We supply cleaning machines to contractors who wash facades, roofs and solar panels, and they want to stop hiring lifts and scaffolding.
We need a cleaning spray drone: a multi-rotor that carries its own water and a pressure lance.

1. Volume: 120 a year. Works cost: 9,000 euros at most, without the battery.
2. Payload 30 kg, with at least 18 litres of water on board. Take-off mass 60 kg at most.
3. Flight time 8 minutes at 60 kg. It must use the pack our customers own: 51.8 V, 28 Ah, 8.65 kg, 320 mm long, 152 mm wide (138 mm at the base), 115 mm high. The pack is changed without tools.
4. Full thrust at least 1.6 times the take-off weight, for gusts along walls.
5. Washing at up to 1.8 MPa. The jet must wet a wall 3 m ahead, and be set by hand on the ground to level, straight down and at least one angle between.
6. The lance ends in a male G1/4 thread, so that our customers' nozzle couplings fit.
7. Ready to fly: at most 2.1 m square and 850 mm high.
8. Stowed for a van: at most 850 mm in each direction. One person does it without tools; loose parts are allowed.
9. Electronics to IP67. The machine works in its own spray.
10. Filled from a bucket without a funnel, and drained on the ground without tools.
11. The pilot needs a lit forward picture and the height above a roof.

---

**1. What 60 kg asks of each corner**

- Four rotors share 60 kg, so each hovers at 147 N. The structure is sized for 29 kgf a rotor, 284 N.
- The supply is 51.8 V. I allow 41 A an arm in hover, 2.1 kW. Pump and electronics bring the total to 168 A, so 8 minutes take 22.4 of the pack's 28 Ah.

**2. Four large rotors inside 2.1 m**

- At the size limit, with 76 mm between tips, four rotors sweep 3.2 m² and six about 2.1 m². Ideal hover power goes with one over the root of the area, so six would need about a quarter more. Four it is.
- The 36 inch (914 mm) folding blade is a stock size. Rotors 990 mm apart give 1,904 mm overall. A 40 inch blade would need 2 × 1,016 + 76 = 2,108 mm.

**3. A direct drive that carries its own thrust**

- Hover needs about 5.6 N m at 3,100 rpm, an estimate to be tested. The 96 × 16 mm outrunner is rated at 6 N m. At 100 rpm/V it gives 0.0955 N m/A, so 110 A give 10.5 N m. No reducer is drawn, but 7 per cent over an estimate doesn't show that the motor can do without one. Its winding temperature must be measured at 147 N; if it runs too hot, it needs a longer stator stack.
- Thrust passes from the hub through the bell, the head of a 12 mm shaft, its end screw and a 2 mm washer into a pair of 6001 bearings. With up to about 440 N of preload the lower one sees some 720 N, against a static rating near 2.3 kN.
- At 4,200 rpm a blade pulls about 0.125 kg × 0.178 m × (440 rad/s)² = 4.3 kN. A strap over the hub therefore holds the top of each pivot bolt, and a steel sleeve takes the bending.

**4. Arms that drop instead of swinging round**

- Arms swung flat along the body would run over 500 mm from their hinges, past the next hinge 375 mm away. They would have to lie at two heights.
- Each arm drops 90 degrees about a bolt 30.5 mm below its axis. Thrust then closes the butt faces above the bolt, and the latch only holds the arm up on the ground.
- The moment at the hinge is 284 N × 0.435 m = 124 N m. Even with the butt pressure centred on the tube's axis, the bolt sees 124 / 0.0305 = 4.1 kN, or 72 MPa in double shear of its 6 mm shank.
- Two squeezed polyurethane washers brake the fall with about 8 N m. Raising an arm takes (8 + 11) N m / 0.435 m = 44 N by hand.
- Tipped or jolted, a folded arm's 11 N m can beat that brake. A hook-and-loop strap therefore goes round the four hanging tubes, above the controllers and inside the blades. That takes 1.8 m of its 2.2 m. In flight it is wound on the front cross bar.
- The tubes are 40 × 1.5 mm in 7075 aluminium. Where the tube leaves the collar, 284 N × 0.372 m / 1,683 mm³ = 63 MPa. Carbon would be lighter, but the cost aim decides for aluminium here and in the centre plates. The missed mass target reopens this.

**5. A shallow box at the centre**

- Two 3 mm plates stand 50 mm apart, with the four milled hinge roots as webs between them. At the roots' pins, 284 N × 0.507 m / 0.053 m gives 2.7 kN in each plate. Four M5 screws and two 5 mm pins per root and plate share it.

**6. Water and battery as one block**

- The tank sits in the middle, so trim hardly changes as it empties. The pack lies in a channel on top, centred fore and aft. It slides in from the rear, drops behind 5 mm lips and is strapped down.
- Padded cradles on the legs carry the tank, and four rods hold it down. The skids stand 714 mm apart, which keeps the feet within the van limit.
- A three-way cock below gives shut, pump or drain.

**7. A lance beside the tank, bent only at its tip**

- The tank fills the middle, so the lance lies 212 mm to the left, seen from the front, clamped to both legs of that side. The jet leaves a 1.0 mm orifice at about 60 m/s and 2.7 L/min. It pushes back with 0.045 kg/s × 60 m/s = 2.7 N, a yaw moment of 0.6 N m.
- Turning the whole lance down fails: it stands 682 mm out of its socket, only 331 mm above the ground. A bought coupling pivots at the tip instead, 54 mm from the nozzle's end, with detents at 0, 45 and 90 degrees.
- The barrel pulls out after a thumb screw is loosened. The other two legs carry the same clamps, empty.

**8. Leads, hoses and spray**

- 25 mm² leads run from the pack through an anti-spark plug (200 A, 450 A in bursts) to a coated distribution board. Each arm has a 60 A socket against 41 A in hover.
- Arm leads run inside the tubes, with 30 mm of slack for the fold. A lip in the controller's lid holds the phase leads below the spinning flux ring.
- A 10 mm hose feeds the pump through a filter. The pressure hose is rated at 2.5 MPa.
- Foam under the canopy's rim is squeezed by 1.3 of its 4 mm. Foam arches, bungs, grommets, a gasket and a membrane vent close the rest, and the speed controllers on the arms are potted.

**9. Bought parts**

Stators, magnets, bearings, blades, speed controllers, pump, filter, cock, coupling, camera, radar, antennas and flight electronics. At 120 a year none repays its own development.

**Making**

- Plates, tray, hoops, hub straps, foam seals and cap gaskets: laser-cut, which needs no dies. The hoops are then bent.
- Collars, motor mounts and controller trays: sawn from two purpose-made extrusions, then milled. Mount and tray share one profile.
- Roots, latches, hubs, lids and leg sockets: milled, with inside corners rounded for the cutter.
- Motor bases, bells, shafts and sleeves: turned. The lengths that set bearing preload are held to ±0.02 mm.
- Clamps, tees, cradles, rails and nose panel: nylon powder printing, because moulds would not pay.
- Tank: rotomoulded HDPE, with turned necks spin-welded in. Canopy: vacuum-formed ASA with 3 degrees of draft.
- Caps and lamp lenses: injection-moulded with plain bores, then threaded on a lathe.
- Legs and skids: sawn aluminium tube, welded, then anodised.

**Assembly and service**

1. Build each motor, then each arm. Plug in the phase leads as the motor is lowered.
2. Weld the legs to the skids, and slide on tees, clamps, cradles and sockets.
3. Fit out the tank with necks, nuts, tray, rails, pump and rods.
4. Fit roots, board and electronics to the lower plate. Hang the tank, then add one side and the cross bars. Slide the rolled arm strap onto the front bar, then add the other side.
5. Fit the feed tube and hoses, then test for leaks.
6. Draw each arm's plug through its root, hang the arm, and fit latch and bung.
7. Close the upper plate and canopy. Add battery, propellers and barrel.

Blades change with a hex key. An arm change needs the canopy and upper plate off. The filter bowl unscrews by hand.

**Check against the brief**

1. Cost: not costed; quotes for the bought parts and shop times for the others must be added up before release. Aluminium for carbon, printed nylon, the shared extrusion and the simple moulds serve it.
2. Water: met, about 21 litres against 18. Payload and take-off mass: the budget of 29.65 kg plus 30 kg makes 59.65 kg. My estimate for the aluminium build is 33 kg, which makes 63 kg: missed. Until it is weighed, I limit the payload to 27 kg. Before release for 30 kg, the empty machine must come down to 30 kg on the scales, 3 kg below my estimate, within the 9,000 euros. Carbon arm tubes and centre plates would save about 1.2 kg; the other 1.8 kg is still to be found, first in the hinge roots, motor mounts and controller trays, which weigh 3.0 kg together.
3. Flight time: to be tested; the calculation leaves 20 per cent in the pack. Pack fit and change: met; the rails leave 139 mm for the 138 mm base, the hoops leave 6 mm above the pack, and straps and plug open by hand. Whether the pack can give 168 A for 8 minutes and 412 A for seconds isn't shown: the buyer must be asked for its current limits.
4. Thrust: to be tested. I estimate 28 kgf a rotor, 1.87 times the weight.
5. Pressure and reach: to be tested. At 1.8 MPa the tank lasts 21 / 2.7 = 7.8 minutes. Jet angles: met, in three steps.
6. G1/4 thread: met; the barrel ends in it, male, 13.16 mm with 1.337 mm pitch.
7. Size: met, 1,904 mm square against 2,100 and 734 mm high against 850.
8. Stowed: met, 754 mm over the feet, about 660 mm long and 720 mm high, against 850 each way; the loose lance is 730 mm long. Latches, thumb screw and strap are worked by hand. The front arm on the lance's side folds only with the barrel out. The strap ties the four folded arms together, because weight and friction alone don't hold them when the machine is tipped or jolted.
9. IP67: missed at the speed controllers, whose bullet plugs are unsealed and need sealing sleeves before release. The rest is to be tested, 1 m under water for 30 minutes; the foam joints are the doubtful point, and the canopy needs a moulded rubber seal if they leak.
10. Filling and draining: met, through a 72 mm clear neck and the hand cock.
11. Picture and height: met, with camera, two lamps and radar.

One more trade-off: the battery plug is the only isolator. The pilot stops the motors by radio, and there is no wired stop button. If the radio fails on the ground, reaching that plug means reaching under turning blades. A safe stop on the ground is therefore missed. Before release, a stop by a second, independent radio must be added, straight to the speed controllers, that no single fault can trip in flight. Its receiver, its input on each controller, its leads through the arms and its guard against false trips have still to be worked out. The model doesn't have these changes yet: it still shows the 33 kg aluminium build, without the second radio stop and the bullet plugs' sealing sleeves.

design.py (build123d, millimetres) builds the pieces and their assembly, and ends with product, the parts list, where each made piece names the folder of its shop programs. Its other words: bodies: what moves as one, the first standing still; joins: how the copies of a body hold; joints: a tree, each at 0 in the pose drawn; stops: copies that meet at the end of a range; springs: their two ends; cables: drawn only; order: each copy with the way it comes from, and how far; show: about six seconds of the product at work; carries: the load of its use; yearly: how many are made in a year; spec: the ratings, loads, sizes and flows of such a product; drives: what moves each axis; tools: tool points with their payload; balances: it walks, flies, swims or balances; tolerances: datums, sizes and fits that matter, by piece. Part 1 of 4:

FILE: design.py
"""Building-washing quadcopter with a slung tank, four arms that fold down, and a pressure lance."""

import functools
import itertools
import math
from collections import namedtuple

from build123d import *


ON_BASE = (Align.CENTER, Align.CENTER, Align.MIN)
ADD, CUT = Mode.ADD, Mode.SUBTRACT
UP, DOWN, OUT, IN, LEFT, RIGHT = (0, 0, 1), (0, 0, -1), (1, 0, 0), (-1, 0, 0), (0, 1, 0), (0, -1, 0)
BOTH = (-1, 1)
PITCH = {2.5: 0.45, 3: 0.5, 4: 0.7, 5: 0.8, 6: 1, 8: 1.25}
CLEAR = {2.5: 2.9, 3: 3.4, 4: 4.5, 5: 5.5, 6: 6.6, 8: 8.4}
Drilled = namedtuple("Drilled", "at along d depth thread sink reamed", defaults=(0, 0, False))  # thread: tapped length


def sin(a):
    return math.sin(math.radians(a))


def cos(a):
    return math.cos(math.radians(a))


def tan(a):
    return math.tan(math.radians(a))


def polar(r, a):
    return r * cos(a), r * sin(a)


def corners(x, y):
    return [(i * x, j * y) for i in BOTH for j in BOTH]


def turn(point, a):
    return point[0] * cos(a) - point[1] * sin(a), point[0] * sin(a) + point[1] * cos(a)


# ---------------------------------------------------------------- Layout
ARM_Z, ROTOR_R, HINGE_R = 628, 700, 265
ARM_ANGLES = (225, 315, 45, 135)
ROTOR_ANGLES = (-60, 37, -48, 45)
FOLD, LATCH_LIFT, BLADE_SWING, JET_PITCH, LANCE_PULL = 90, 6, (-125, 148), 90, 800  # ranges
TUBE_D, TUBE_WALL, TUBE_SEAT, LEAD_IN = 40, 1.5, 40.05, 0.5
VOLTS, HOVER_AMPS = 51.8, 41  # each arm's supply at the 60 kg take-off limit

# ---------------------------------------------------------------- Centre body
PLATE_T, PLATE_GAP = 3, 50
FLOOR_Z = ARM_Z - PLATE_GAP / 2
BELLY_Z, CEILING_Z = FLOOR_Z - PLATE_T, FLOOR_Z + PLATE_GAP
DECK_Z = CEILING_Z + PLATE_T
WAIST, WAIST_FLAT, POINT_R, POINT_FLAT = 166, 54, 259, 28
LOWER_MARGIN, UPPER_INSET, LOWER_REACH, UPPER_REACH = 3.5, 16, 256, 229
FORK_NOTCH, HATCH, KEY_WAY_D = (238, 34), (130, 150), 8  # a hex key reaches each leg screw through the upper plate
SPACER_D, SPACER_XY = 7, corners(45, 138) + corners(138, 22)
SEAL_T, SEAL_SQUEEZE, SEAL_W = 4, 1.3, 7
RIM_Z = FLOOR_Z + SEAL_T - SEAL_SQUEEZE
ARCH_R, ARCH_T, ARCH_W, ARCH_GAP = 251, 6, 4.5, 3.2  # foam in the windows of the canopy, and the gap that it fills
CANOPY_T, CANOPY_DRAFT, CANOPY_R = 1.6, 3, 5
WAIST_H, POINT_H = 60, 56
CROWN = ((66, -91, 111), (62, 85, 84))  # front and rear corner: x, y, height
NOSE_W, NOSE_H, WINDOW_CUTTER, WINDOW_OUT = 93, 42, 50, 8.5
WINDOWS = [(a, POINT_R, 8, CEILING_Z + ARCH_GAP - RIM_Z) for a in ARM_ANGLES] + [(-90, WAIST, NOSE_W - 38, NOSE_H)]  # direction, wall, the cutter's travel, height
SKIRT_ALONG, SKIRT_H, BREATHER_BACK, BREATHER_H, BREATHER_D = 79, 24, 44, 17, 6
BRACKET_W, BRACKET_D, BRACKET_H = 12, 12, 35
NOSE_LAMP_X, NOSE_LAMP_Z, NOSE_LAMP_D, NOSE_DEPTH, NOSE_BOARD = 31, 18, 16, 12, (88, 26)
NOSE_SCREWS, NOSE_FEET, NOSE_LEAD = [(s * 17, 8) for s in BOTH], [(s * 43, 8) for s in BOTH], (-16, -7)
CAMERA_D, GNSS_D, GNSS_Y, TAPE_T = 12, 56, -45, 0.05
ANTENNA_XY = [(s * 207, 141) for s in BOTH]
BOARD_T = 1.6
PDB_W, PDB_CUT, PDB_LIFT, PDB_HOLES = 148, 44, 8, corners(58, 20)
PDB_TOP = FLOOR_Z + PDB_LIFT + BOARD_T
XT120_R, XT120_PINS, XT120_HOLE, STUD_XY, PUMP_XT_XY, PMU_XT_XY = 52, 14, 4.5, [(s * 13, 56) for s in BOTH], (0, -53), (48, 0)
STUD_W, STUD_H, STUD_PIN_D, STUD_PITCH = 16, 12, 1.6, 2.54  # M8 press-fit terminals
STUD_PINS = [((i - 2.5) * STUD_PITCH, (j - 2.5) * STUD_PITCH) for i in range(6) for j in range(6)]
CRIMP_T, CRIMP_D, CRIMP_L, CRIMP_ANGLES, MAIN_D, MAIN_BEND = 2.5, 12, 30, (131, 115), 11, 36  # the battery's 25 mm2 leads and their lugs
INLET_XY, INLET_SIZE, INLET_EAR, INLET_TOP = (-87, 148), (18, 34), 22, 5  # the battery's socket
INLET_GASKET, INLET_SQUEEZE = (22, 38, 1), 0.2
GROMMET_XY, GROMMET_D = [(112, -22), (0, 142)], 18
GROMMET_WAYS = [[(-2.8, -3, 4), (3, 3, 3), (-3, 3, 3), (3, -3, 2.5)], [(-3, 0, 2.5), (3, 0, 2.5)]]  # x, y and diameter of each cable

# ---------------------------------------------------------------- Fold joint: x along the arm from the butt faces
PIN_Z, PIN_D, FORK_W, FORK_BACK, FORK_R = -30.5, 6, 30, 22, 6.5  # ISO 7379 shoulder screw
EYE_R, STOP_R, HEEL = 8, 8.5, 13.5  # the collar's eye, and the heel that stops the folded arm
ROOT_L, ROOT_W, ROOT_H = 109, 46, PLATE_GAP
ROOT_BORE, ROOT_THROAT, ROOT_BUTT, BUNG_L = 40, 34, 9, 10
ROOT_SCREW_XS, ROOT_PIN_X, ROOT_ROW, ROOT_PIN = (-99, -45), -72, 17.5, (5, 12)  # two rows in each plate; the spring pins clock the arm and take its shear
CROSS_PIN, CROSS_PIN_X = (4, 45), 16  # a spring pin through collar and tube
LUG_W, LUG_PLAY, LUG_FILLET, CATCH_X, LATCH_Z, LATCH_X, SPRING_X, TAIL_X = 13, 0.6, 5.2, 4, 28.5, 69, 79, 85
COLLAR_D, COLLAR_L, COLLAR_LIP, COLLAR_THROAT, KEEL_W = 46, 63, 3, 37, 14
COLLAR_SCREWS, PINCH_Z, SLIT, SAW_D, COLLAR_SLIT_X = (45, 56), -27.5, 1.5, 63, 50
LATCH_W, LATCH_ROOF, LATCH_TOP, LATCH_TIP, LATCH_PIN, LATCH_EYE = 22, 33.5, 36, 98, 4, (17, 3.5)
DOWEL_SEAT = LATCH_PIN - 0.02
LATCH_REST = LATCH_ROOF - 0.2  # a pad that keeps the open latch high enough to ride over its pin
LUG_TOP = round(LATCH_Z + (LATCH_ROOF - LATCH_Z) / cos(LATCH_LIFT) - (TAIL_X - LATCH_X) * tan(LATCH_LIFT), 2)
SPRING_D, SPRING_WIRE, SPRING_COILS, SPRING_FREE, SPRING_POCKET = 8, 1.2, 3, 11.8, 8  # 14 to 21 N on the tab
SPRING_LEN = LATCH_ROOF - LUG_TOP + SPRING_POCKET
BUSH_D, DRAG_D, DRAG_T, DRAG_SQUEEZE = 8, 15, 1.5, 0.3  # two squeezed washers brake the fold with about 8 N m
FORK_GAP = KEEL_W + 2 * (DRAG_T - DRAG_SQUEEZE)
BUSH_L = FORK_GAP - 0.4

# ---------------------------------------------------------------- Pod: x along the arm from the rotor axis, z from the arm axis
MOUNT_L, MOUNT_D, MOUNT_W, MOUNT_TOP, MOUNT_T, MOUNT_R, EYE_T = 90, 48, 76, 28, 9, 52, 6
AIR_GAP, MOUNT_PAD, MOUNT_RING = 4, 11, 32  # the motor stands on four pads and a ring, and draws its air between them
BAND_XS, BAND_SAW_D, BAND_SAW_Z = (-22, 11), 100, -44  # two saw cuts part the clamp into a band for each pinch screw
MOUNT_PINCH, MOTOR_SCREWS, LAMP_SCREW_X = (-30, -6, 18), corners(20, 31), 38
TUBE_LEN = ROTOR_R + MOUNT_L / 2 - HINGE_R - COLLAR_LIP
TUBE_PORT_X, TUBE_PORT_D, BUFFER_X = -157, 20, -165
BASE_D, BASE_T, STATOR_BORE, STATOR_D, STACK, STACK_Z, SLOTS, POLES = 100, 6, 60, 96, 16, 38, 36, 42
SHAFT_D, BEARING_D, BEARING_W, BEARING_GAP = 12, 28, 8, 12  # 6001 bearings
BEARING_TOP = MOUNT_TOP + 2 * BEARING_W + BEARING_GAP
SHAFT_WASHER = (15, 5.3, 2)  # DIN 7349 M5; it clamps the inner rings and carries the rotor's thrust
STATOR_PLAY, RING_PRESS, SHAFT_PRESS, BEARING_PRESS = 0.04, 0.1, 0.03, 0.015  # on the diameter; the stator is bonded, so that it doesn't close the bearing seat
RING_NIP, PRELOAD = 0.04, 0.06  # the long outer sleeve clamps the outer rings between lip and mount; the short inner one takes up the bearings' play
STACK_BAND, SHAFT_BAND = 0.02, 0.05  # plus or minus, on the lengths that set the preload and on those that keep the shaft's end off its washer
STATOR_KEY, KEY_ANGLE, KEY_OUT, RING_PIN, RING_PIN_ANGLES, PIN_NOTCH = (3, 8), 30, 1.5, (2, 5), (10, 130, 250), (2.5, 4)  # spring pins
BASE_VENTS = [polar(41.5, a) for a in (0, 28, -28, 90, -90, 150, -150)]
BOSS_VENTS, LEAD_NOTCH = [polar(22, a) for a in range(0, 360, 60)], (37, 20)
MOTOR_D, RING_BORE, RING_Z, RING_H, BELL_TOP, BELL_ROOF = 108, 103, 35, 24, 71, 63
BELL_VENTS, VENT_W, VENT_R, VENT_TOP = 18, 6, 46, 65
PILOT_D, PILOT_H, HUB_SCREWS = 18, 3, corners(11, 11)
HUB_H, HUB_W, HUB_FLANGE, HUB_FLANGE_T, PIVOT_R = 13, 24, 42, 4, 36
WASHER_T, BLADE_ROOT_D, BLADE_ROOT_T, STRAP_T, STRAP_W, STRAP_WAIST = 2, 36, 10, 3, 20, 14
PIVOT_D, PIVOT_SEAT, WAVE, WAVE_GAP = 10, 3, (18, 10.5, 0.8), 1.3  # the blade turns on a sleeve, under a DIN 137 A washer that is 1.6 high when free
BLADE_Z = BELL_TOP + HUB_H + WASHER_T + BLADE_ROOT_T / 2
WASHER_ZS = (BELL_TOP + HUB_H, BLADE_Z + BLADE_ROOT_T / 2)
STRAP_Z = WASHER_ZS[1] + WASHER_T + WAVE_GAP
BLADE_ROWS = [  # span from the pivot; leading edge y, z; trailing edge y, z; thickness; camber in per cent
    (6, 15, 0, -15, 0, 8, 0), (20, 18, 0, -20, -1, 10.5, 0), (36, 19, 2, -28, -8, 11, 1), (58, 20, 6, -41, -19, 9, 2), (88, 23, 8, -48, -22, 7.5, 3), (140, 23, 7, -46, -16, 6, 3),
    (220, 20, 5, -38, -8, 4.5, 3), (310, 15, 4, -30, -4, 3.5, 3), (375, 10, 3, -24, -2, 2.5, 3), (405, 4, 2, -19, -1, 2, 3), (421, -8, 1, -16, 0, 1, 2)]
ESC_X, ESC_L, ESC_W, ESC_SADDLE, ESC_FLOOR, ESC_LEDGE = -122, 108, 52, 16, 23, 6.5
ESC_RING, ESC_PINCH, ESC_SCREWS, ESC_SCREW_Z = (-152, -100), (-140, -112), (-135, -88), 25
LID_L, LID_W, LID_Z, LID_TOP, FIN_ROOT, FIN_END, FIN_PITCH, FIN_GAP, FIN_ROWS = 114, 58, 20.5, 51, 44.5, -124, 5.5, 3, 10
DUCT_W, DUCT_WAY, DUCT_TOP, DUCT_END, LID_PLAY, GAP_PAD_T = 28, 23, 40, -55.5, 0.3, 1.5
DUCT_LIP_T, DUCT_LIP_Z, STATOR_LEAD_Z = 2, RING_Z - 1.5, 27  # a lip at the duct's end holds the phase leads down, clear of the spinning flux ring
BULLET_D, MINUS_D, BULLET_PIN, BULLET_GRIP = 6, 5.5, 10, 12  # the minus plug is the thinner, so that the supply goes in one way only
PHASE_X, PHASE_YS, PHASE_Z, FEED_Y = -80, (-7, 0, 7), 33.1, 3.8  # the controller's sockets
LAMP_THREAD, LAMP_FLANGE, LAMP_FACE, LAMP_TIP, LAMP_BOARD_D, LAMP_SCREWS = 38, 4, 12, 28, 32, [(s * 10.5, 0) for s in BOTH]  # M38 x 1
LENSLET_R, LENSLET_RING, LENS_FLUTES = 5, 6.4, 12

# ---------------------------------------------------------------- Landing gear
SKID_X, SKID_Z, SKID_FROM, SKID_LEN, SKID_WALL = 357, 20, -264, 590, 3
LEG_D, LEG_WALL, LEG_Y, LEG_LEAN, LEG_LEN, LEG_COPE = 25, 2, 80, 20, 600, 4
BAR_D, BAR_WALL, BAR_Z, BAR_START, TEE_REACH, TEE_BOLT, BOSS_W = 22, 2, 192, 20, 46, 34, 33
TEE_S, SOCKET_S, SOCKET_BOLT_S = (BAR_Z - SKID_Z) / cos(LEG_LEAN), 564, 580
BAR_LEN = 2 * (SKID_X - TEE_S * sin(LEG_LEAN) - BAR_START)
STRAP_ROLL_D, STRAP_ROLL_X = 68, 220  # 2.2 m of webbing, which ties the folded arms together; in flight it is wound on the front bar
SOCKET_XY = [(x, s * 10) for x in (-153, -121) for s in BOTH]
CRADLE_S, CRADLE_L, CRADLE_WEB, CRADLE_TOP, CRADLE_FOOT, CRADLE_EAR = 391, 40, (-204, -198.5), 414, 352, (-168, 13, 10)
CRADLE_T, BRIDGE_W, CRADLE_PAD, PAD_SQUEEZE = 2.5, 10, (22, 140, 3), 0.5
FOOT_L, FOOT_END, FOOT_BORE, PINCH_W = 38, 6, LEG_D - 1, 14

# ---------------------------------------------------------------- Tank, battery and pump
TANK_T, TANK_R = 4.2, 7
TANK_ROWS = [(228, 90, 72, 12), (262, 120, 105, 18), (360, 167, 176, 36), (378, 196, 194, 46), (502, 164, 188, 40)]  # z, half width, half length, corner cut
TANK_DECK, EAR_X, CHANNEL_Z, CHANNEL_X, CHANNEL_Y = 484, 128, 444, 96, -164
LEDGE_Z, LEDGE_X, LEDGE_Y = 396, 154, 72
NECK_D, NECK_LEAN, NECK_TOP, SPOUT_CHIN, NECK_BLEND, DRAIN_Z = 104, 15, (0, -243, 511), (0, -253, 386), 3, 190
NECK_L, NECK_PITCH, NECK_ROOT, NECK_THREAD, NECK_BORE, SPOUT_BORE = 27, 3, 100, (-3.5, -18), 90, 80
CAP_T, CAP_H, CAP_RIBS, GASKET_T, GASKET_SQUEEZE = 3, 26, 24, 2, 0.4
VENT_Y, VENT_D = 12, 6
HANGER_XY, HANGER_D, NUT_FLANGE = corners(176, 48), 12, 2
NUT_GRIP, NUT_L = 6.5, 18  # a rivet nut is plain through the wall and its bulge, and threaded behind them
HANGER_LEN = BELLY_Z - LEDGE_Z - NUT_FLANGE
TRAY_SIZE, TRAY_Y, TRAY_T, TRAY_SCREWS, STRAP_YS, WEBBING = (176, 330), 13, 2, corners(80, 130), (20, 80), (25, 1.5)
BATTERY_W, BATTERY_LID, BATTERY_L, BATTERY_H = 138, 152, 320, 115
RAIL_X, RAIL_T, RAIL_PLAY, FENCE, RAIL_LIP = 55, 3, 0.5, (4, 15), 5  # the straps hold the battery down behind the lips of its rails
TRAY_TOP = CHANNEL_Z + NUT_FLANGE + TRAY_T
BATTERY_Z = TRAY_TOP + RAIL_T
HOOP_Y, HOOP_W, HOOP_T, HOOP_FLAT, HOOP_FOOT, HOOP_SCREW, HOOP_END = 112, 28, 3, 80, 138, 150, 158
FRONT_NUTS = (84, 458)
PUMP_Z, PUMP_FOOT, PUMP_SCREWS, PORT, PORT_X = 292, 3, corners(37, 20), (-4, 36), 34
HOSE_BORE, HOSE_D, BARB_L, DRAIN_ELBOW_Z = 10, 16, 20, 168
COCK_D, COCK_L, COCK_BORE, COCK_TURN = 18, 24, 7, 90
RADAR_X = 228

# ---------------------------------------------------------------- Lance
FEED_X, LANCE_Z, MOUTH_Y, FEED_D, BARREL_D, BARREL_LEN = -212, 331, -109.5, 22, 14, 660
FEED_LEN, FEED_WALL, BARREL_WALL, TAIL_COLLAR = 160, 1.5, 3, 8
HEAD_D, HEAD_L, SOCKET_L, GUIDE_L, PLUG_DEPTH, NOSE_D = 26, 20, 54, 36, 48, 13  # the barrel's socket
LOCK_Z, LOCK_DIMPLE, SEAL_GROOVE = -13, (4, 1.5), (4, 6.2, 10.7)  # groove: from, to, diameter
KEY_Z, KEY_PIN, KEY_SLOT = -4, (4, 6), 4.2  # the barrel seats only with its key in the socket's slot
G14_D, G14_PITCH, G14_L, RELIEF_L = 13.16, 1.337, 12, 2.2  # G1/4 pipe thread
STUB_L, ENGAGED, TIP_NUT = 21, 10, 6  # the coupler is turned until its pivot is level, and then locked and sealed by its nut
KNUCKLE, KNUCKLE_Z, COUPLER_L, NOZZLE_L = 20, 26, 36, 18
CLAMP_S = (LANCE_Z - SKID_Z) / cos(LEG_LEAN)
FEED_OFFSET = FEED_X + SKID_X - CLAMP_S * sin(LEG_LEAN)


# ---------------------------------------------------------------- Modelling helpers
def outline(points):
    """A face through (x, y) or (x, y, corner radius)."""
    with BuildSketch(mode=Mode.PRIVATE) as sketch:
        with BuildLine():
            Polyline(*[p[:2] for p in points], close=True)
        make_face()
        for x, y, r in (p for p in points if len(p) == 3):
            fillet(sketch.vertices().sort_by_distance((x, y, 0))[0], r)
    return sketch.sketch


def plan(points, z0, z1, mode=ADD):
    """An outline in x and y, from z0 to z1."""
    extrude(Plane.XY.offset(z0) * outline(points), z1 - z0, dir=UP, mode=mode)


def side(points, width, mode=ADD):
    """An outline in x and z, centred on y = 0."""
    extrude(Plane.XZ * outline(points), width / 2, both=True, mode=mode)


def spun(points, mode=ADD):
    """An outline in radius and z, about the z axis."""
    revolve(Plane.XZ * outline(points), Axis.Z, mode=mode)


def rod(at, along, d, length, mode=ADD):
    with Locations(Plane(at, z_dir=along)):
        Cylinder(d / 2, length, align=ON_BASE, mode=mode)


def slab(x, y, z, r=0, mode=ADD):
    """A block between pairs of x, y and z, with upright corners of radius r."""
    plan([(x[i], y[j], r) if r else (x[i], y[j]) for i, j in ((0, 0), (1, 0), (1, 1), (0, 1))], *z, mode)


def half(size):
    return -size / 2, size / 2


def tapped(at, along, d, length, through=False):
    """A tapped hole; a blind one is drilled three pitches deeper."""
    return Drilled(at, along, d, length if through else length + 3 * PITCH[d], length)


def drill(holes):
    for hole in holes:
        back = Vector(hole.at) - Vector(hole.along)
        if hole.thread:
            rod(back, hole.along, hole.d, hole.thread + 1, CUT)
        rod(back, hole.along, hole.d - PITCH[hole.d] if hole.thread else hole.d, hole.depth + 1, CUT)
        if hole.sink:
            with Locations(Plane(hole.at, z_dir=hole.along)):
                Cone(hole.sink / 2, 0, hole.sink / 2, align=ON_BASE, mode=CUT)


def lead_in(at, along, d):
    """Chamfers the mouth of a bore."""
    with Locations(Plane(at, z_dir=along)):
        Cone(d / 2 + LEAD_IN, d / 2 - LEAD_IN, 2 * LEAD_IN, align=ON_BASE, mode=CUT)


def chamfered_tube(wall, length):
    r = TUBE_D / 2
    spun([(r - wall, 0), (r - LEAD_IN, 0), (r, LEAD_IN), (r, length - LEAD_IN), (r - LEAD_IN, length), (r - wall, length)])


def ring(outside, bore, length):
    with BuildPart() as part:
        rod((0, 0, 0), UP, outside, length)
        rod((0, 0, 0), UP, bore, length, CUT)
    return part.part


def lathed(points, holes=()):
    with BuildPart() as part:
        spun(points)
        drill(holes)
    return part.part


def faceted(facets):
    return Solid(Shell([Face(Wire.make_polygon(f)) for f in facets])).fix()


def stacked(rows):
    """Flat facets between outlines that have the same number of corners."""
    return faceted([rows[0], rows[-1]] + [[a[k - 1], a[k], b[k], b[k - 1]] for a, b in zip(rows, rows[1:]) for k in range(len(a))])


def frame(at, z, x=None):
    return Plane(at, x_dir=x, z_dir=z).location


# ---------------------------------------------------------------- Canopy
def star(inset=0):
    """The sixteen corners of the canopy's rim, moved inward by inset, starting at the nose."""
    quarter = [(-WAIST_FLAT, -WAIST), (WAIST_FLAT, -WAIST), turn((POINT_R, -POINT_FLAT), -45), turn((POINT_R, POINT_FLAT), -45)]
    rim = [Vector(turn(p, a)) for a in range(0, 360, 90) for p in quarter]
    moved = []
    for before, here, after in zip(rim[-1:] + rim, rim, rim[1:] + rim[:1]):
        a, b = (Vector(UP).cross(way.normalized()) for way in (here - before, after - here))
        moved.append(tuple(here + (a + b) * (inset / (1 + a.dot(b))))[:2])
    return moved


@functools.cache
def canopy_skin(inset=0):
    """The faceted outside, run on below the rim; with inset, the room inside it."""
    heights = [(WAIST_H if k % 4 < 2 else POINT_H) - 0.65 * inset for k in range(16)]
    foot = [(*p, -20) for p in star(inset - 20 * tan(CANOPY_DRAFT))]
    eave = [(*star(inset + h * tan(CANOPY_DRAFT))[k], h) for k, h in enumerate(heights)] * 2
    (fx, fy, fz), (rx, ry, rz) = [(x - 0.2 * inset, y - math.copysign(0.25 * inset, y), z - inset) for x, y, z in CROWN]
    crown = [(-fx, fy, fz), (fx, fy, fz), (rx, ry, rz), (-rx, ry, rz)]
    facets = [foot, crown] + [[foot[k - 1], foot[k], eave[k], eave[k - 1]] for k in range(16)]
    for j in range(4):
        a, b, e = crown[j], crown[(j + 1) % 4], eave[4 * j:]
        facets += [[[e[0], e[1], b, a]], [[e[0], e[1], a], [e[1], b, a]], [[e[0], e[1], b, a]], [[e[0], e[1], b], [e[0], b, a]]][j]
        facets += [[e[i], e[i + 1], b] for i in (1, 2, 3)]
    with BuildPart() as part:
        add(faceted(facets))
        shallow = lambda middle: middle.Z > WAIST_H + 1 and middle.Y > 50  # the creases of the rear roof stay crisp
        fillet([e for e in part.edges() if e.center().Z > 0 and not shallow(e.center())], CANOPY_R - inset)
    return part.part


def skirt_frames():
    """On the rim under each skirt screw: x points out of the wall."""
    rim, frames = star(), []
    for k in range(0, 16, 4):
        for waist, point, hand in ((k + 1, k + 2, 1), ((k + 4) % 16, k + 3, -1)):
            way = (Vector(rim[point]) - Vector(rim[waist])).normalized()
            frames.append(frame(Vector(rim[waist]) + way * SKIRT_ALONG, UP, way.cross(Vector(UP)) * hand))
    return frames


def on_skirt(along, height):
    """A place on the wall over a skirt frame; z points out."""
    return frame((-height * tan(CANOPY_DRAFT), along, height), (cos(CANOPY_DRAFT), 0, sin(CANOPY_DRAFT)))


SKIRT_SCREW, BREATHER = on_skirt(0, SKIRT_H), skirt_frames()[5] * on_skirt(BREATHER_BACK, BREATHER_H)
CROWN_SLOPE = math.degrees(math.atan2(CROWN[0][2] - CROWN[1][2], CROWN[1][1] - CROWN[0][1]))
GNSS = Pos(0, GNSS_Y, CROWN[0][2] - (GNSS_Y - CROWN[0][1]) * tan(CROWN_SLOPE)) * Rot(-CROWN_SLOPE, 0, 0)


def hole_at(place, d, depth):
    return Drilled(tuple(place.position), tuple(-Plane(place).z_dir), d, depth)


CANOPY_HOLES = [hole_at(f * SKIRT_SCREW, CLEAR[3], 4) for f in skirt_frames()] + [hole_at(GNSS, 10, 4), hole_at(BREATHER, BREATHER_D, 4)]


def make_canopy():
    outside, inside = canopy_skin(), canopy_skin(CANOPY_T)
    with BuildPart() as part:
        add(outside)
        split(bisect_by=Plane.XY)
        add(inside, mode=CUT)
        for angle, r, travel, height in WINDOWS:
            with BuildSketch():
                with Locations(polar(r + WINDOW_OUT, angle)):
                    SlotCenterToCenter(travel, WINDOW_CUTTER, rotation=angle + 90)
            extrude(amount=height, mode=CUT)
        drill(CANOPY_HOLES)
    return part.part


def make_canopy_seal():
    """One side's strip, under the rim from arm to arm, notched for the brackets."""
    with BuildPart() as part:
        outer, inner = star(-LOWER_MARGIN), star(SEAL_W - LOWER_MARGIN)
        plan([outer[k] for k in (-1, 0, 1, 2)] + [inner[k] for k in (2, 1, 0, -1)], 0, SEAL_T)
        with PolarLocations(ARCH_R + 20, 4, 45):
            Box(40, 120, 4 * SEAL_T, mode=CUT)
        with Locations(*[f * Pos(*BRACKET_FOOT) for f in skirt_frames()]):
            Box(BRACKET_D + 0.2, BRACKET_W + 1, 4 * SEAL_T, mode=CUT)
    return part.part


def seal_arch(width, height, flank):
    """Foam round what passes through a window; flank is its outer edge, from the foot upward."""
    right = [(width / 2, height), (width / 2, 0), *flank]
    with BuildPart() as part:
        plan(right + [(-x, y) for x, y in right[::-1]], 0, ARCH_T)
    return part.part


def make_arm_seal():
    """Its feet carry the strips on under the rim, up to the hinge root."""
    return seal_arch(ROOT_W, ROOT_H, [(33.5, 0), (33.5, SEAL_T), (28.4, SEAL_T), (26.4, ROOT_H + ARCH_W)])


def make_nose_seal():
    return seal_arch(NOSE_W, NOSE_H - ARCH_GAP, [(52, 0), (50.5, NOSE_H - ARCH_GAP + ARCH_W)])


BRACKET_FACE = -CANOPY_T / cos(CANOPY_DRAFT) + (RIM_Z - FLOOR_Z) * tan(CANOPY_DRAFT)
BRACKET_FOOT = (BRACKET_FACE - BRACKET_D / 2, 0)
BRACKET_SCREW = Pos(0, 0, RIM_Z - FLOOR_Z) * SKIRT_SCREW * Pos(0, 0, -CANOPY_T)
BRACKET_HOLES = [tapped((*BRACKET_FOOT, 0), UP, 3, 8), tapped(*hole_at(BRACKET_SCREW, 3, 0)[:2], 3, BRACKET_D, True)]


def make_canopy_bracket():
    with BuildPart() as part:
        back = BRACKET_FACE - BRACKET_D
        side([(back, 0), (BRACKET_FACE, 0), (BRACKET_FACE - BRACKET_H * tan(CANOPY_DRAFT), BRACKET_H), (back, BRACKET_H)], BRACKET_W)
        drill(BRACKET_HOLES)
    return part.part


def make_nose_panel():
    """Origin on the lower plate, under the middle of the face."""
    top, rim, rebate = NOSE_H + RIM_Z - FLOOR_Z - ARCH_GAP, RIM_Z - FLOOR_Z, SEAL_W - LOWER_MARGIN + 0.5
    with BuildPart() as part:
        section = outline([(-0.5, rim), (rebate, rim), (rebate, 0), (NOSE_DEPTH, 0), (NOSE_DEPTH, top), (top * tan(CANOPY_DRAFT) - 0.5, top, 1)])
        extrude(Plane.YZ * section, NOSE_W / 2, both=True)
        slab((-40, 40), (8.5, NOSE_DEPTH), (NOSE_LAMP_Z - 10, NOSE_LAMP_Z + 4.5), mode=CUT)  # room for the board's parts
        slab((-44, 44), (5, NOSE_DEPTH), (32, top - 2.5), mode=CUT)
        for s in BOTH:
            rod((s * NOSE_LAMP_X, -1, NOSE_LAMP_Z), LEFT, NOSE_LAMP_D + 0.2, NOSE_DEPTH + 1, CUT)
        rod((0, -1, NOSE_LAMP_Z), LEFT, CAMERA_D + 0.2, NOSE_DEPTH + 1, CUT)
        drill([Drilled((x, NOSE_DEPTH, NOSE_LAMP_Z + z), RIGHT, 2.3, 9) for x, z in NOSE_SCREWS])
        drill([Drilled((x, y, 0), UP, 2.3, 9) for x, y in NOSE_FEET])
    return part.part


def make_nose_board():
    with BuildPart() as part:
        slab(half(NOSE_BOARD[0]), half(NOSE_BOARD[1]), (0, BOARD_T))
        drill([Drilled((x, y, 0), UP, 3.2, BOARD_T) for x, y in NOSE_SCREWS] + [Drilled((0, 0, 0), UP, CAMERA_D + 1, BOARD_T)])
    return part.part


# ---------------------------------------------------------------- Centre frame
ROOT_SCREW_XY, ROOT_PIN_XY = ([turn((HINGE_R + x, s * ROOT_ROW), a) for a in ARM_ANGLES for x in xs for s in BOTH] for xs in (ROOT_SCREW_XS, [ROOT_PIN_X]))
LEG_SCREW_XY = [turn((x, y + j * LEG_Y), a) for a in (0, 180) for j in BOTH for x, y in SOCKET_XY]
BRACKET_XY = [tuple((f * Pos(*BRACKET_FOOT)).position)[:2] for f in skirt_frames()]
NOSE_XY = [(x, y - WAIST) for x, y in NOSE_FEET]
INLET_SCREWS = [(INLET_XY[0], INLET_XY[1] + s * INLET_EAR) for s in BOTH]
LOWER_HOLES = {CLEAR[3]: SPACER_XY + BRACKET_XY + PDB_HOLES + NOSE_XY + INLET_SCREWS, CLEAR[4]: LEG_SCREW_XY, CLEAR[5]: ROOT_SCREW_XY,
               CLEAR[6]: HANGER_XY + ANTENNA_XY, GROMMET_D: GROMMET_XY}
UPPER_HOLES = {CLEAR[3]: SPACER_XY, CLEAR[5]: ROOT_SCREW_XY, KEY_WAY_D: LEG_SCREW_XY}
PLATE_PIN_HOLES = [Drilled((x, y, 0), UP, ROOT_PIN[0], PLATE_T) for x, y in ROOT_PIN_XY]


def plate_holes(holes):
    for d, points in holes.items():
        with Locations(*points):
            Circle(d / 2, mode=CUT)


def inside_corners(sketch):
    """The corners of a plate's outer edge that a cutter leaves round."""
    face = sketch.faces()[0]
    around = lambda v: sum(face.is_inside(Vector(v) + Vector(polar(0.5, a))) for a in range(3, 360, 15))
    return [v for v in face.outer_wire().vertices() if around(v) > 12]


def make_lower_plate():
    with BuildPart() as part:
        with BuildSketch() as sketch:
            Polygon(*star(-LOWER_MARGIN), align=None)
            RectangleRounded(2 * HANGER_XY[-1][0] + 20, 2 * HANGER_XY[-1][1] + 20, 10)
            with Locations(*[(x * 0.95, y) for x, y in ANTENNA_XY]):
                SlotOverall(38, 17)
            with PolarLocations(LOWER_REACH + 20, 4, 45):
                Rectangle(40, 80, mode=CUT)
            with PolarLocations(FORK_NOTCH[0] + 20, 4, 45):
                Rectangle(40, FORK_NOTCH[1], mode=CUT)
            fillet(inside_corners(sketch), 3.2)
            with Locations(INLET_XY):
                RectangleRounded(INLET_SIZE[0] + 0.4, INLET_SIZE[1] + 0.4, 3.2, mode=CUT)
            plate_holes(LOWER_HOLES)
        extrude(amount=PLATE_T)
        drill(PLATE_PIN_HOLES)
    return part.part


def make_upper_plate():
    with BuildPart() as part:
        with BuildSketch() as sketch:
            Polygon(*star(UPPER_INSET), align=None)
            with PolarLocations(UPPER_REACH + 30, 4, 45):
                Rectangle(60, 100, mode=CUT)
            fillet(sketch.vertices(), 6)
            RectangleRounded(*HATCH, 30, mode=CUT)
            plate_holes(UPPER_HOLES)
        extrude(amount=PLATE_T)
        drill(PLATE_PIN_HOLES)
    return part.part


SPACER = [(0, 0), (SPACER_D / 2, 0), (SPACER_D / 2, PLATE_GAP), (0, PLATE_GAP)]
SPACER_HOLES = [tapped((0, 0, 0), UP, 3, 8), tapped((0, 0, PLATE_GAP), DOWN, 3, 8)]


def make_spacer():
    return lathed(SPACER, SPACER_HOLES)


PDB_OUTLINE = [turn(p, a) for a in range(0, 360, 90) for p in ((PDB_W / 2, PDB_CUT - PDB_W / 2), (PDB_W / 2, PDB_W / 2 - PDB_CUT))]
PDB_PINS = {XT120_HOLE: [turn((XT120_R, s * XT120_PINS / 2), a) for a in ARM_ANGLES for s in BOTH], STUD_PIN_D: [(x + u, y + v) for x, y in STUD_XY for u, v in STUD_PINS],
            2.7: [(x + s * 2.5 * cos(a), y + s * 2.5 * sin(a)) for (x, y), a in ((PUMP_XT_XY, 0), (PMU_XT_XY, 90)) for s in BOTH]}


def make_distribution_board():
    with BuildPart() as part:
        plan(PDB_OUTLINE, 0, BOARD_T)
        drill([Drilled((x, y, 0), UP, d, BOARD_T) for d, points in {3.2: PDB_HOLES, **PDB_PINS}.items() for x, y in points])
    return part.part


# ---------------------------------------------------------------- Fold joint
ROOT_HOLES = [Drilled((0, FORK_W / 2, PIN_Z), RIGHT, PIN_D, FORK_W, reamed=True), Drilled((CATCH_X, LUG_W / 2, LATCH_Z), RIGHT, DOWEL_SEAT, LUG_W, reamed=True)]
ROOT_PLATE_HOLES = [hole for s, face in itertools.product(BOTH, BOTH) for hole in (
    *[tapped((x, s * ROOT_ROW, face * ROOT_H / 2), (0, 0, -face), 5, 8.3) for x in ROOT_SCREW_XS],
    Drilled((ROOT_PIN_X, s * ROOT_ROW, face * ROOT_H / 2), (0, 0, -face), ROOT_PIN[0], ROOT_PIN[1] - PLATE_T + 0.5))]
FORK_ROOF = -19


def make_hinge_root():
    """One piece from the fork to its screws, and the web between the two plates."""
    top, nose, heel = ROOT_H / 2, PIN_Z + FORK_R, PIN_Z - HEEL
    with BuildPart() as part:
        slab((-ROOT_L, 0), half(ROOT_W), half(ROOT_H))
        side([(-30, nose), (-30, -top), (-FORK_BACK, -top, LUG_FILLET), (-FORK_BACK + 7, heel, 3), (-FORK_R, heel, 3), (FORK_R, PIN_Z - 4, 4), (FORK_R, nose, 3)], FORK_W)
        side([(-16, top - 0.5), (-16, top), (-5, top, LUG_FILLET), (-5, LATCH_Z + 4, 2), (CATCH_X + 4.5, LATCH_Z + 4, 3), (CATCH_X + 4.5, top - 0.5, 3)], LUG_W)
        slot = outline([(-FORK_GAP / 2, heel - 1), (FORK_GAP / 2, heel - 1), (FORK_GAP / 2, FORK_ROOF, 2.6), (-FORK_GAP / 2, FORK_ROOF, 2.6)])
        extrude(Plane.YZ.offset(-STOP_R) * slot, STOP_R + FORK_R, dir=OUT, mode=CUT)  # its floor stops the folded arm
        mouth = [(FORK_R - 2 * LEAD_IN, FORK_GAP / 2 - LEAD_IN), (FORK_R, FORK_GAP / 2 + LEAD_IN)]
        plan(mouth + [(x, -y) for x, y in mouth[::-1]], heel, FORK_ROOF, CUT)  # leads the drag washers in
        rod((0, 0, 0), IN, ROOT_THROAT, ROOT_L, CUT)
        rod((-ROOT_BUTT, 0, 0), IN, ROOT_BORE, ROOT_L, CUT)
        lead_in((0, 0, 0), IN, ROOT_THROAT)
        lead_in((-ROOT_L, 0, 0), OUT, ROOT_BORE)
        drill(ROOT_HOLES + ROOT_PLATE_HOLES)
    return part.part


def pinch_holes(xs, z, width):
    """Clearance on one side of a slit, M4 on the other."""
    return [h for x in xs for h in (Drilled((x, width / 2, z), RIGHT, CLEAR[4], width / 2), tapped((x, 0, z), RIGHT, 4, width / 2, True))]


COLLAR_HOLES = [Drilled((0, KEEL_W / 2, PIN_Z), RIGHT, BUSH_D, KEEL_W, reamed=True), Drilled((LATCH_X, LUG_W / 2, LATCH_Z), RIGHT, DOWEL_SEAT, LUG_W, reamed=True),
                Drilled((CROSS_PIN_X, COLLAR_D / 2, 0), RIGHT, CROSS_PIN[0], COLLAR_D)]
COLLAR_PINCH_HOLES = pinch_holes(COLLAR_SCREWS, PINCH_Z, KEEL_W)
SPRING_HOLE = Drilled((SPRING_X, 0, LUG_TOP), DOWN, SPRING_D + 0.5, SPRING_POCKET)
SAW_Z = -(TUBE_D + SAW_D) / 2 + 2


def collar_section():
    """The extruded profile, in y and z."""
    with BuildSketch(mode=Mode.PRIVATE) as sketch:
        Circle(COLLAR_D / 2)
        Rectangle(LUG_W, LATCH_REST, align=(Align.CENTER, Align.MIN))
        Rectangle(KEEL_W, STOP_R - PIN_Z, align=(Align.CENTER, Align.MAX))
        Circle(COLLAR_THROAT / 2, mode=CUT)
    return sketch.sketch


def make_hinge_collar():
    land, heel, pinch = COLLAR_D / 2 + 0.2, PIN_Z - STOP_R, PINCH_Z - 4.5
    section = collar_section()
    with BuildPart() as part:
        extrude(Plane.YZ.offset(-EYE_R) * section, EYE_R + TAIL_X)
        lug = [(0, land), (LATCH_X - 17, land, LUG_FILLET), (LATCH_X - 12, LATCH_REST, 1.5), (LATCH_X - 7, LATCH_REST), (LATCH_X - 3, LUG_TOP, LUG_FILLET), (TAIL_X, LUG_TOP), (TAIL_X, 15)]
        keel = [(COLLAR_L, 15), (COLLAR_L, pinch, 2), (40, pinch, 2), (34, -land, LUG_FILLET), (27, -land, LUG_FILLET), (HEEL + 2.5, heel, 4)]
        eye = [(-EYE_R, heel, EYE_R), (-EYE_R, PIN_Z + 2.5, 3), (-3.5, PIN_Z + 7), (0, PIN_Z + 7)]
        side(lug + keel + eye, COLLAR_D + 2, Mode.INTERSECT)
        for s in BOTH:
            slab((COLLAR_L, TAIL_X), sorted((s * LUG_W / 2, s * COLLAR_D)), half(COLLAR_D), mode=CUT)
        rod((COLLAR_LIP, 0, 0), OUT, TUBE_SEAT, TAIL_X, CUT)
        rod((COLLAR_SLIT_X, SLIT / 2, SAW_Z), RIGHT, SAW_D, SLIT, CUT)
        slab((COLLAR_SLIT_X, COLLAR_L), half(SLIT), (SAW_Z, SAW_Z + SAW_D / 2), mode=CUT)
        lead_in((0, 0, 0), OUT, COLLAR_THROAT)
        drill([*COLLAR_HOLES, *COLLAR_PINCH_HOLES, SPRING_HOLE])
    return part.part


BUSH_BORE, BUSH_PRESS = PIN_D + 0.06, 0.04  # the bore closes a little as it is pressed in
BUSH = [(BUSH_BORE / 2, 0), (BUSH_D / 2 - 0.3, 0), ((BUSH_D + BUSH_PRESS) / 2, 0.3), ((BUSH_D + BUSH_PRESS) / 2, BUSH_L), (BUSH_BORE / 2, BUSH_L)]


def make_hinge_bush():
    return lathed(BUSH)


LATCH_HOLES = [Drilled((LATCH_X, LATCH_W / 2, LATCH_Z), RIGHT, LATCH_PIN + 0.1, LATCH_W, reamed=True), Drilled((LATCH_EYE[0], LATCH_W / 2, LATCH_Z + 1), RIGHT, LATCH_EYE[1], LATCH_W)]
HOOK_SLOT = (CATCH_X - LATCH_PIN / 2 - 0.2, CATCH_X + LATCH_PIN / 2 + 0.5)


def make_latch():
    """A rocker: its ramp rides over the root's pin, the hook drops behind it, and the tab lifts it."""
    hook, web, cheek = ROOT_H / 2 + 0.4, LATCH_ROOF - 2.5, LATCH_Z - 5
    with BuildPart() as part:
        side([(-5.5, LATCH_TOP, 1.5), (-5.5, LATCH_Z + 4), (-1, hook), (25, hook, 2), (32, web, LUG_FILLET), (LATCH_X - 11, web, LUG_FILLET), (LATCH_X - 4, cheek, 3), (LATCH_X + 4, cheek, 3),
              (LATCH_X + 11, LATCH_ROOF, LUG_FILLET), (LATCH_TIP, LATCH_ROOF, 1), (LATCH_TIP, LATCH_TOP, 1)], LATCH_W)
        slab((-6, LATCH_TIP), half(LUG_W + LUG_PLAY), (cheek - 1, LATCH_ROOF), mode=CUT)
        slab(HOOK_SLOT, half(LATCH_W), (cheek, LATCH_Z + LATCH_PIN / 2), mode=CUT)
        drill(LATCH_HOLES)
    return part.part


def make_latch_spring():
    return ring(SPRING_D, SPRING_D - 2 * SPRING_WIRE, SPRING_LEN)


# ---------------------------------------------------------------- Arm and pod
TUBE_START = -ROTOR_R + HINGE_R + COLLAR_LIP
TUBE_HOLES = [Drilled((-TUBE_D / 2, 0, TUBE_PORT_X - TUBE_START), OUT, TUBE_PORT_D, 8), Drilled((TUBE_D / 2, 0, BUFFER_X - TUBE_START), IN, 6, 4),
              Drilled((0, TUBE_D / 2, CROSS_PIN_X - COLLAR_LIP), RIGHT, CROSS_PIN[0], TUBE_D),
              *[Drilled((0, s * TUBE_D / 2, LAMP_SCREW_X - TUBE_START), (0, -s, 0), CLEAR[3], 4) for s in BOTH]]


def make_arm_tube():
    with BuildPart() as part:
        chamfered_tube(TUBE_WALL, TUBE_LEN)
        drill(TUBE_HOLES)
    return part.part


MOUNT_POCKET, EXTRUDED_BORE = (20, 6), TUBE_SEAT - 0.8
MOUNT_HOLES = [Drilled((x, y, MOUNT_TOP), DOWN, CLEAR[4], MOUNT_T) for x, y in MOTOR_SCREWS]
MOUNT_PINCH_HOLES = pinch_holes(MOUNT_PINCH, PINCH_Z, KEEL_W)
MOUNT_PIN_HOLES = [Drilled((LAMP_SCREW_X, s * MOUNT_D / 2, 0), (0, -s, 0), CLEAR[3], 5, sink=6.8) for s in BOTH]


def mount_section(bore=TUBE_SEAT):
    """The extruded profile, in y and z."""
    under = MOUNT_TOP - MOUNT_T
    with BuildSketch(mode=Mode.PRIVATE) as sketch:
        Circle(MOUNT_D / 2)
        Polygon((-MOUNT_W / 2, MOUNT_TOP), (-MOUNT_W / 2, under), (-24, under), (-20, 12), (20, 12), (24, under), (MOUNT_W / 2, under), (MOUNT_W / 2, MOUNT_TOP), align=None)
        Rectangle(KEEL_W, 4.5 - PINCH_Z, align=(Align.CENTER, Align.MAX))
        Circle(bore / 2, mode=CUT)
    return sketch.sketch


def make_motor_mount():
    section, land, keel = mount_section(), -MOUNT_D / 2 - 0.2, PINCH_Z - 4.5
    with BuildPart() as part:
        extrude(Plane.YZ * section, MOUNT_L / 2, both=True)
        Cylinder(MOUNT_R, 4 * MOUNT_D, mode=Mode.INTERSECT)
        side([(25, keel - 1), (28, land, LUG_FILLET), (MOUNT_L, land), (MOUNT_L, keel - 1)], KEEL_W, CUT)
        slab(half(MOUNT_L), half(SLIT), (keel, 0), mode=CUT)
        for x in BAND_XS:
            rod((x - SLIT / 2, 0, BAND_SAW_Z), OUT, BAND_SAW_D, SLIT, CUT)
        with BuildSketch(Plane.XY.offset(MOUNT_TOP)):
            Circle(MOUNT_R + 1)
            Circle(MOUNT_RING / 2, mode=CUT)
            with Locations(*MOTOR_SCREWS):
                Circle(MOUNT_PAD / 2, mode=CUT)
        extrude(amount=-AIR_GAP, mode=CUT)
        rod((0, 0, MOUNT_TOP), DOWN, *MOUNT_POCKET, CUT)  # room for the shaft's end screw
        lead_in((-MOUNT_L / 2, 0, 0), OUT, TUBE_SEAT)
        drill(MOUNT_HOLES + MOUNT_PINCH_HOLES + MOUNT_PIN_HOLES)
    return part.part


STACK_SEAT, BASE_LIP = STACK_Z - MOUNT_TOP, BEARING_TOP - MOUNT_TOP
BOSS_R, SEAT_R = (STATOR_BORE - STATOR_PLAY) / 2, (BEARING_D - BEARING_PRESS) / 2
BASE_OUTSIDE = [(BASE_D / 2, 0), (BASE_D / 2, BASE_T), (33, BASE_T), (33, STACK_SEAT), (BOSS_R, STACK_SEAT), (BOSS_R, BASE_LIP - 1), (STATOR_BORE / 2 - 3, BASE_LIP + 2)]
BASE_BORE = [(12, BASE_LIP + 2), (12, BASE_LIP), (SEAT_R, BASE_LIP), (SEAT_R, 0.5), (BEARING_D / 2 + 0.5, 0)]
KEY_HOLE = Drilled((*polar(BOSS_R, KEY_ANGLE), STACK_SEAT + STACK / 2), (*polar(-1, KEY_ANGLE), 0), STATOR_KEY[0], STATOR_KEY[1] - KEY_OUT + 0.1)
BASE_HOLES = [tapped((x, y, 0), UP, 4, BASE_T, True) for x, y in MOTOR_SCREWS] + [Drilled((x, y, 0), UP, 12, BASE_T) for x, y in BASE_VENTS] + [Drilled((x, y, 0), UP, 9, BASE_LIP + 2) for x, y in BOSS_VENTS]


def make_motor_base():
    with BuildPart() as part:
        spun(BASE_OUTSIDE + BASE_BORE)
        slab((-BASE_D, -LEAD_NOTCH[0]), half(LEAD_NOTCH[1]), (0, BASE_T), 4.2, CUT)
        drill([*BASE_HOLES, KEY_HOLE])
    return part.part


def make_stator():
    """Frameless 9616 stator: the slotted stack with its keyway, a coil on each tooth, and the block where the leads end."""
    with BuildPart() as part:
        with BuildSketch():
            Circle(STATOR_D / 2)
            Circle(STATOR_BORE / 2, mode=CUT)
            with PolarLocations(STATOR_D / 2, SLOTS, 180 / SLOTS):
                Rectangle(4, 2, mode=CUT)
            with PolarLocations(STATOR_BORE / 2, 1, KEY_ANGLE):
                Rectangle(2 * KEY_OUT + 1, STATOR_KEY[0] + 0.1, mode=CUT)
        extrude(amount=STACK)
        with Locations((0, 0, STACK / 2)), PolarLocations(40, SLOTS):
            Box(10, 5.6, STACK + 6.8)
        slab((-44, -39), (-9, 9), (STATOR_LEAD_Z - 2.5 - STACK_Z, 0))
    return part.part


def make_magnets():
    with BuildPart() as part:
        with BuildSketch():
            Circle(RING_BORE / 2 - 0.03)
            Circle(STATOR_D / 2 + 0.5, mode=CUT)
            with PolarLocations(STATOR_D / 2 + 1, POLES):
                Rectangle(3.6, 1.2, mode=CUT)
        extrude(amount=STACK)
    return part.part


RING_TOP, SPIGOT_Z = RING_Z + RING_H, STACK_Z + STACK

RING_INSIDE = [(RING_BORE / 2 + LEAD_IN, RING_H), (RING_BORE / 2, RING_H - LEAD_IN), (RING_BORE / 2, LEAD_IN), (RING_BORE / 2 + LEAD_IN, 0)]
RING_HOLES = [Drilled((*polar(MOTOR_D / 2, a), (RING_TOP + SPIGOT_Z) / 2 - RING_Z), (*polar(-1, a), 0), RING_PIN[0], 3.2) for a in RING_PIN_ANGLES]


def make_flux_ring():
    return lathed([(MOTOR_D / 2, 0), (MOTOR_D / 2, RING_H), *RING_INSIDE], RING_HOLES)


HUB_BORE_R, SPIGOT_FIT_R = (SHAFT_D - SHAFT_PRESS) / 2, (RING_BORE + RING_PRESS) / 2
BELL_CROWN = [(MOTOR_D / 2, RING_TOP), (MOTOR_D / 2, BELL_TOP - 5), (MOTOR_D / 2 - 1, BELL_TOP - 4), (26, BELL_TOP), (SHAFT_D / 2 + 0.6, BELL_TOP), (HUB_BORE_R, BELL_TOP - 0.6)]
BELL_UNDER = [(HUB_BORE_R, BEARING_TOP), (8.25, BEARING_TOP), (8.25, BELL_ROOF), (48.5, BELL_ROOF), (48.5, SPIGOT_Z),
              (RING_BORE / 2 - 0.5, SPIGOT_Z), (SPIGOT_FIT_R, SPIGOT_Z + 0.5), (SPIGOT_FIT_R, RING_TOP)]
BELL_HOLES = [tapped((x, y, BELL_ROOF), UP, 4, BELL_TOP - BELL_ROOF, True) for x, y in HUB_SCREWS]


def make_bell():
    # The finished rotor is balanced with epoxy putty under the roof, which is not drawn
    with BuildPart() as part:
        spun(BELL_CROWN + BELL_UNDER)
        with BuildSketch(Plane.XY.offset(SPIGOT_Z)):
            with PolarLocations(VENT_R + 8, BELL_VENTS):
                SlotCenterToCenter(16, VENT_W)
        extrude(amount=VENT_TOP - SPIGOT_Z, mode=CUT)  # the slots pump cooling air
        with Locations((0, 0, SPIGOT_Z)), PolarLocations(SPIGOT_FIT_R - 1.5, len(RING_PIN_ANGLES), RING_PIN_ANGLES[0]):
            Box(5, *PIN_NOTCH, align=ON_BASE, mode=CUT)  # open notches, which the flux ring's pins enter as it is pressed on
        drill(BELL_HOLES)
    return part.part


SHAFT_END = MOUNT_TOP + 0.5
SHAFT = [(0, SHAFT_END), (SHAFT_D / 2 - 0.5, SHAFT_END), (SHAFT_D / 2, SHAFT_END + 0.5), (SHAFT_D / 2, BELL_TOP, 0.5), (PILOT_D / 2, BELL_TOP),
         (PILOT_D / 2, BELL_TOP + PILOT_H - 0.5), (PILOT_D / 2 - 0.5, BELL_TOP + PILOT_H), (0, BELL_TOP + PILOT_H)]
SHAFT_HOLES = [tapped((0, 0, SHAFT_END), UP, 5, 11)]
OUTER_SLEEVE = (BEARING_D - 0.1, 24, BEARING_GAP + RING_NIP)
SLEEVE_D, SLEEVE_BORE, SLEEVE_L = 16, SHAFT_D + 0.1, BEARING_GAP - PRELOAD
SLEEVE_COLLAR = (OUTER_SLEEVE[1] - 0.6, 2, 5)  # diameter, from, to


def make_rotor_shaft():
    return lathed(SHAFT, SHAFT_HOLES)


def make_inner_sleeve():
    """Its collar centres it in the outer sleeve until the shaft's chamfer finds it."""
    r, bore, (collar, z0, z1) = SLEEVE_D / 2, SLEEVE_BORE / 2, SLEEVE_COLLAR
    return lathed([(bore + LEAD_IN, 0), (r, 0), (r, z0), (collar / 2, z0), (collar / 2, z1), (r, z1), (r, SLEEVE_L), (bore + LEAD_IN, SLEEVE_L), (bore, SLEEVE_L - LEAD_IN), (bore, LEAD_IN)])


def make_outer_sleeve():
    return ring(*OUTER_SLEEVE)


HUB_HOLES = [Drilled((x, y, HUB_FLANGE_T), DOWN, CLEAR[4], HUB_FLANGE_T) for x, y in HUB_SCREWS] + [tapped((s * PIVOT_R, 0, HUB_H), DOWN, 6, HUB_H, True) for s in BOTH]
HUB_RECESS, HEAD_ROOM = (PILOT_D + 0.1, PILOT_H + 0.5), 8
PIVOT_SLEEVE = (PIVOT_D - 0.05, 6.1, STRAP_Z - WASHER_ZS[0] + PIVOT_SEAT)


def make_hub():
    with BuildPart() as part:
        with BuildSketch() as sketch:
            SlotCenterToCenter(2 * PIVOT_R, HUB_W)
            Circle(HUB_FLANGE / 2)
            fillet([v for v in sketch.vertices() if abs(v.X) < PIVOT_R - 1 and abs(abs(v.Y) - HUB_W / 2) < 0.01], LUG_FILLET)
        extrude(amount=HUB_FLANGE_T)
        with BuildSketch():
            SlotCenterToCenter(2 * PIVOT_R, HUB_W)
        extrude(amount=HUB_H)
        for x, y in HUB_SCREWS:
            rod((x, y, HUB_FLANGE_T), UP, HEAD_ROOM, HUB_H, CUT)
        for s in BOTH:
            rod((s * PIVOT_R, 0, HUB_H), DOWN, PIVOT_D, PIVOT_SEAT, CUT)
        rod((0, 0, 0), UP, *HUB_RECESS, CUT)
        lead_in((0, 0, 0), UP, HUB_RECESS[0])
        drill(HUB_HOLES)
    return part.part


def make_pivot_sleeve():
    return ring(*PIVOT_SLEEVE)


def make_hub_strap():
    """Ties the two pivots together; the hub's screws pass its waist."""
    with BuildPart() as part:
        with BuildSketch():
            SlotCenterToCenter(2 * PIVOT_R, STRAP_W)
            with Locations(*[(0, s * (STRAP_WAIST + STRAP_W) / 2) for s in BOTH]):
                SlotCenterToCenter(PIVOT_R, STRAP_W, mode=CUT)
            with Locations(*[(s * PIVOT_R, 0) for s in BOTH]):
                Circle(6.2 / 2, mode=CUT)
        extrude(amount=STRAP_T)
    return part.part


def aerofoil(hand, span, lead_y, lead_z, trail_y, trail_z, thick, camber):
    nose, tail = Vector(span, hand * lead_y, lead_z), Vector(span, hand * trail_y, trail_z)
    chord = tail - nose
    normal = chord.normalized().cross(Vector(OUT)) * hand
    upper = [(1, 0.06), (0.7, 0.32), (0.35, 0.5), (0.1, 0.38)]
    shape = upper + [(0, 0)] + [(a, -b) for a, b in upper[::-1]]
    points = [nose + chord * a + normal * (b * thick + camber / 25 * chord.length * a * (1 - a)) for a, b in shape]
    return Face(Wire([Edge.make_spline(points, parameters=list(range(len(points)))), Edge.make_line(points[-1], points[0])]))


def make_blade(hand):
    """Folding blade about its pivot; hand 1 turns anticlockwise seen from above."""
    sections = [aerofoil(hand, *row) for row in BLADE_ROWS]
    with BuildPart() as part:
        loft(sections)
        Cylinder(BLADE_ROOT_D / 2, BLADE_ROOT_T)
        Cylinder(PIVOT_D / 2 + 0.03, BLADE_ROOT_T, mode=CUT)
    return part.part


ESC_ENDS, LID_ENDS = ((ESC_X - length / 2, ESC_X + length / 2) for length in (ESC_L, LID_L))
TRAY_PINCH_HOLES = pinch_holes(ESC_PINCH, PINCH_Z, KEEL_W)
TRAY_HOLES = [tapped((x, s * ESC_W / 2, ESC_SCREW_Z), (0, -s, 0), 3, ESC_LEDGE, True) for x in ESC_SCREWS for s in BOTH]
ESC_HOLES = [tapped((ESC_X + s * (ESC_L - ESC_LEDGE) / 2, s * 15, MOUNT_TOP), DOWN, 2.5, 6) for s in BOTH]
TRAY_PORT = Drilled((TUBE_PORT_X, 0, MOUNT_TOP), DOWN, TUBE_PORT_D, MOUNT_TOP - ESC_SADDLE)


def make_controller_tray():
    """Cut from the motor mount's profile; only its middle closes round the tube."""
    section = mount_section()
    with BuildPart() as part:
        extrude(Plane.YZ.offset(ESC_X) * section, ESC_L / 2, both=True)
        slab(ESC_ENDS, half(ESC_W), (-MOUNT_D, MOUNT_TOP), 4, Mode.INTERSECT)
        for ends in zip(ESC_ENDS, ESC_RING):
            slab(sorted(ends), half(ESC_W), (-MOUNT_D, ESC_SADDLE), mode=CUT)
        slab((ESC_ENDS[0] + ESC_LEDGE, ESC_ENDS[1] - ESC_LEDGE), half(ESC_W - 2 * ESC_LEDGE), (ESC_FLOOR, MOUNT_TOP), 6.2, CUT)
        slab(ESC_RING, half(SLIT), (-MOUNT_D, 0), mode=CUT)
        drill([TRAY_PORT, *ESC_HOLES, *TRAY_PINCH_HOLES, *TRAY_HOLES])
    return part.part


FIN_GROOVES_Y = [(k - 4) * FIN_PITCH for k in range(9)]
FIN_GROOVES_X = [FIN_END - k * FIN_PITCH for k in range(FIN_ROWS)]
LID_ROOFS = (FIN_ROOT - 2.5, LID_TOP - 2.5)
LID_HOLES = [Drilled((x, s * LID_W / 2, ESC_SCREW_Z), (0, -s, 0), 3.2, 4) for x in ESC_SCREWS for s in BOTH]
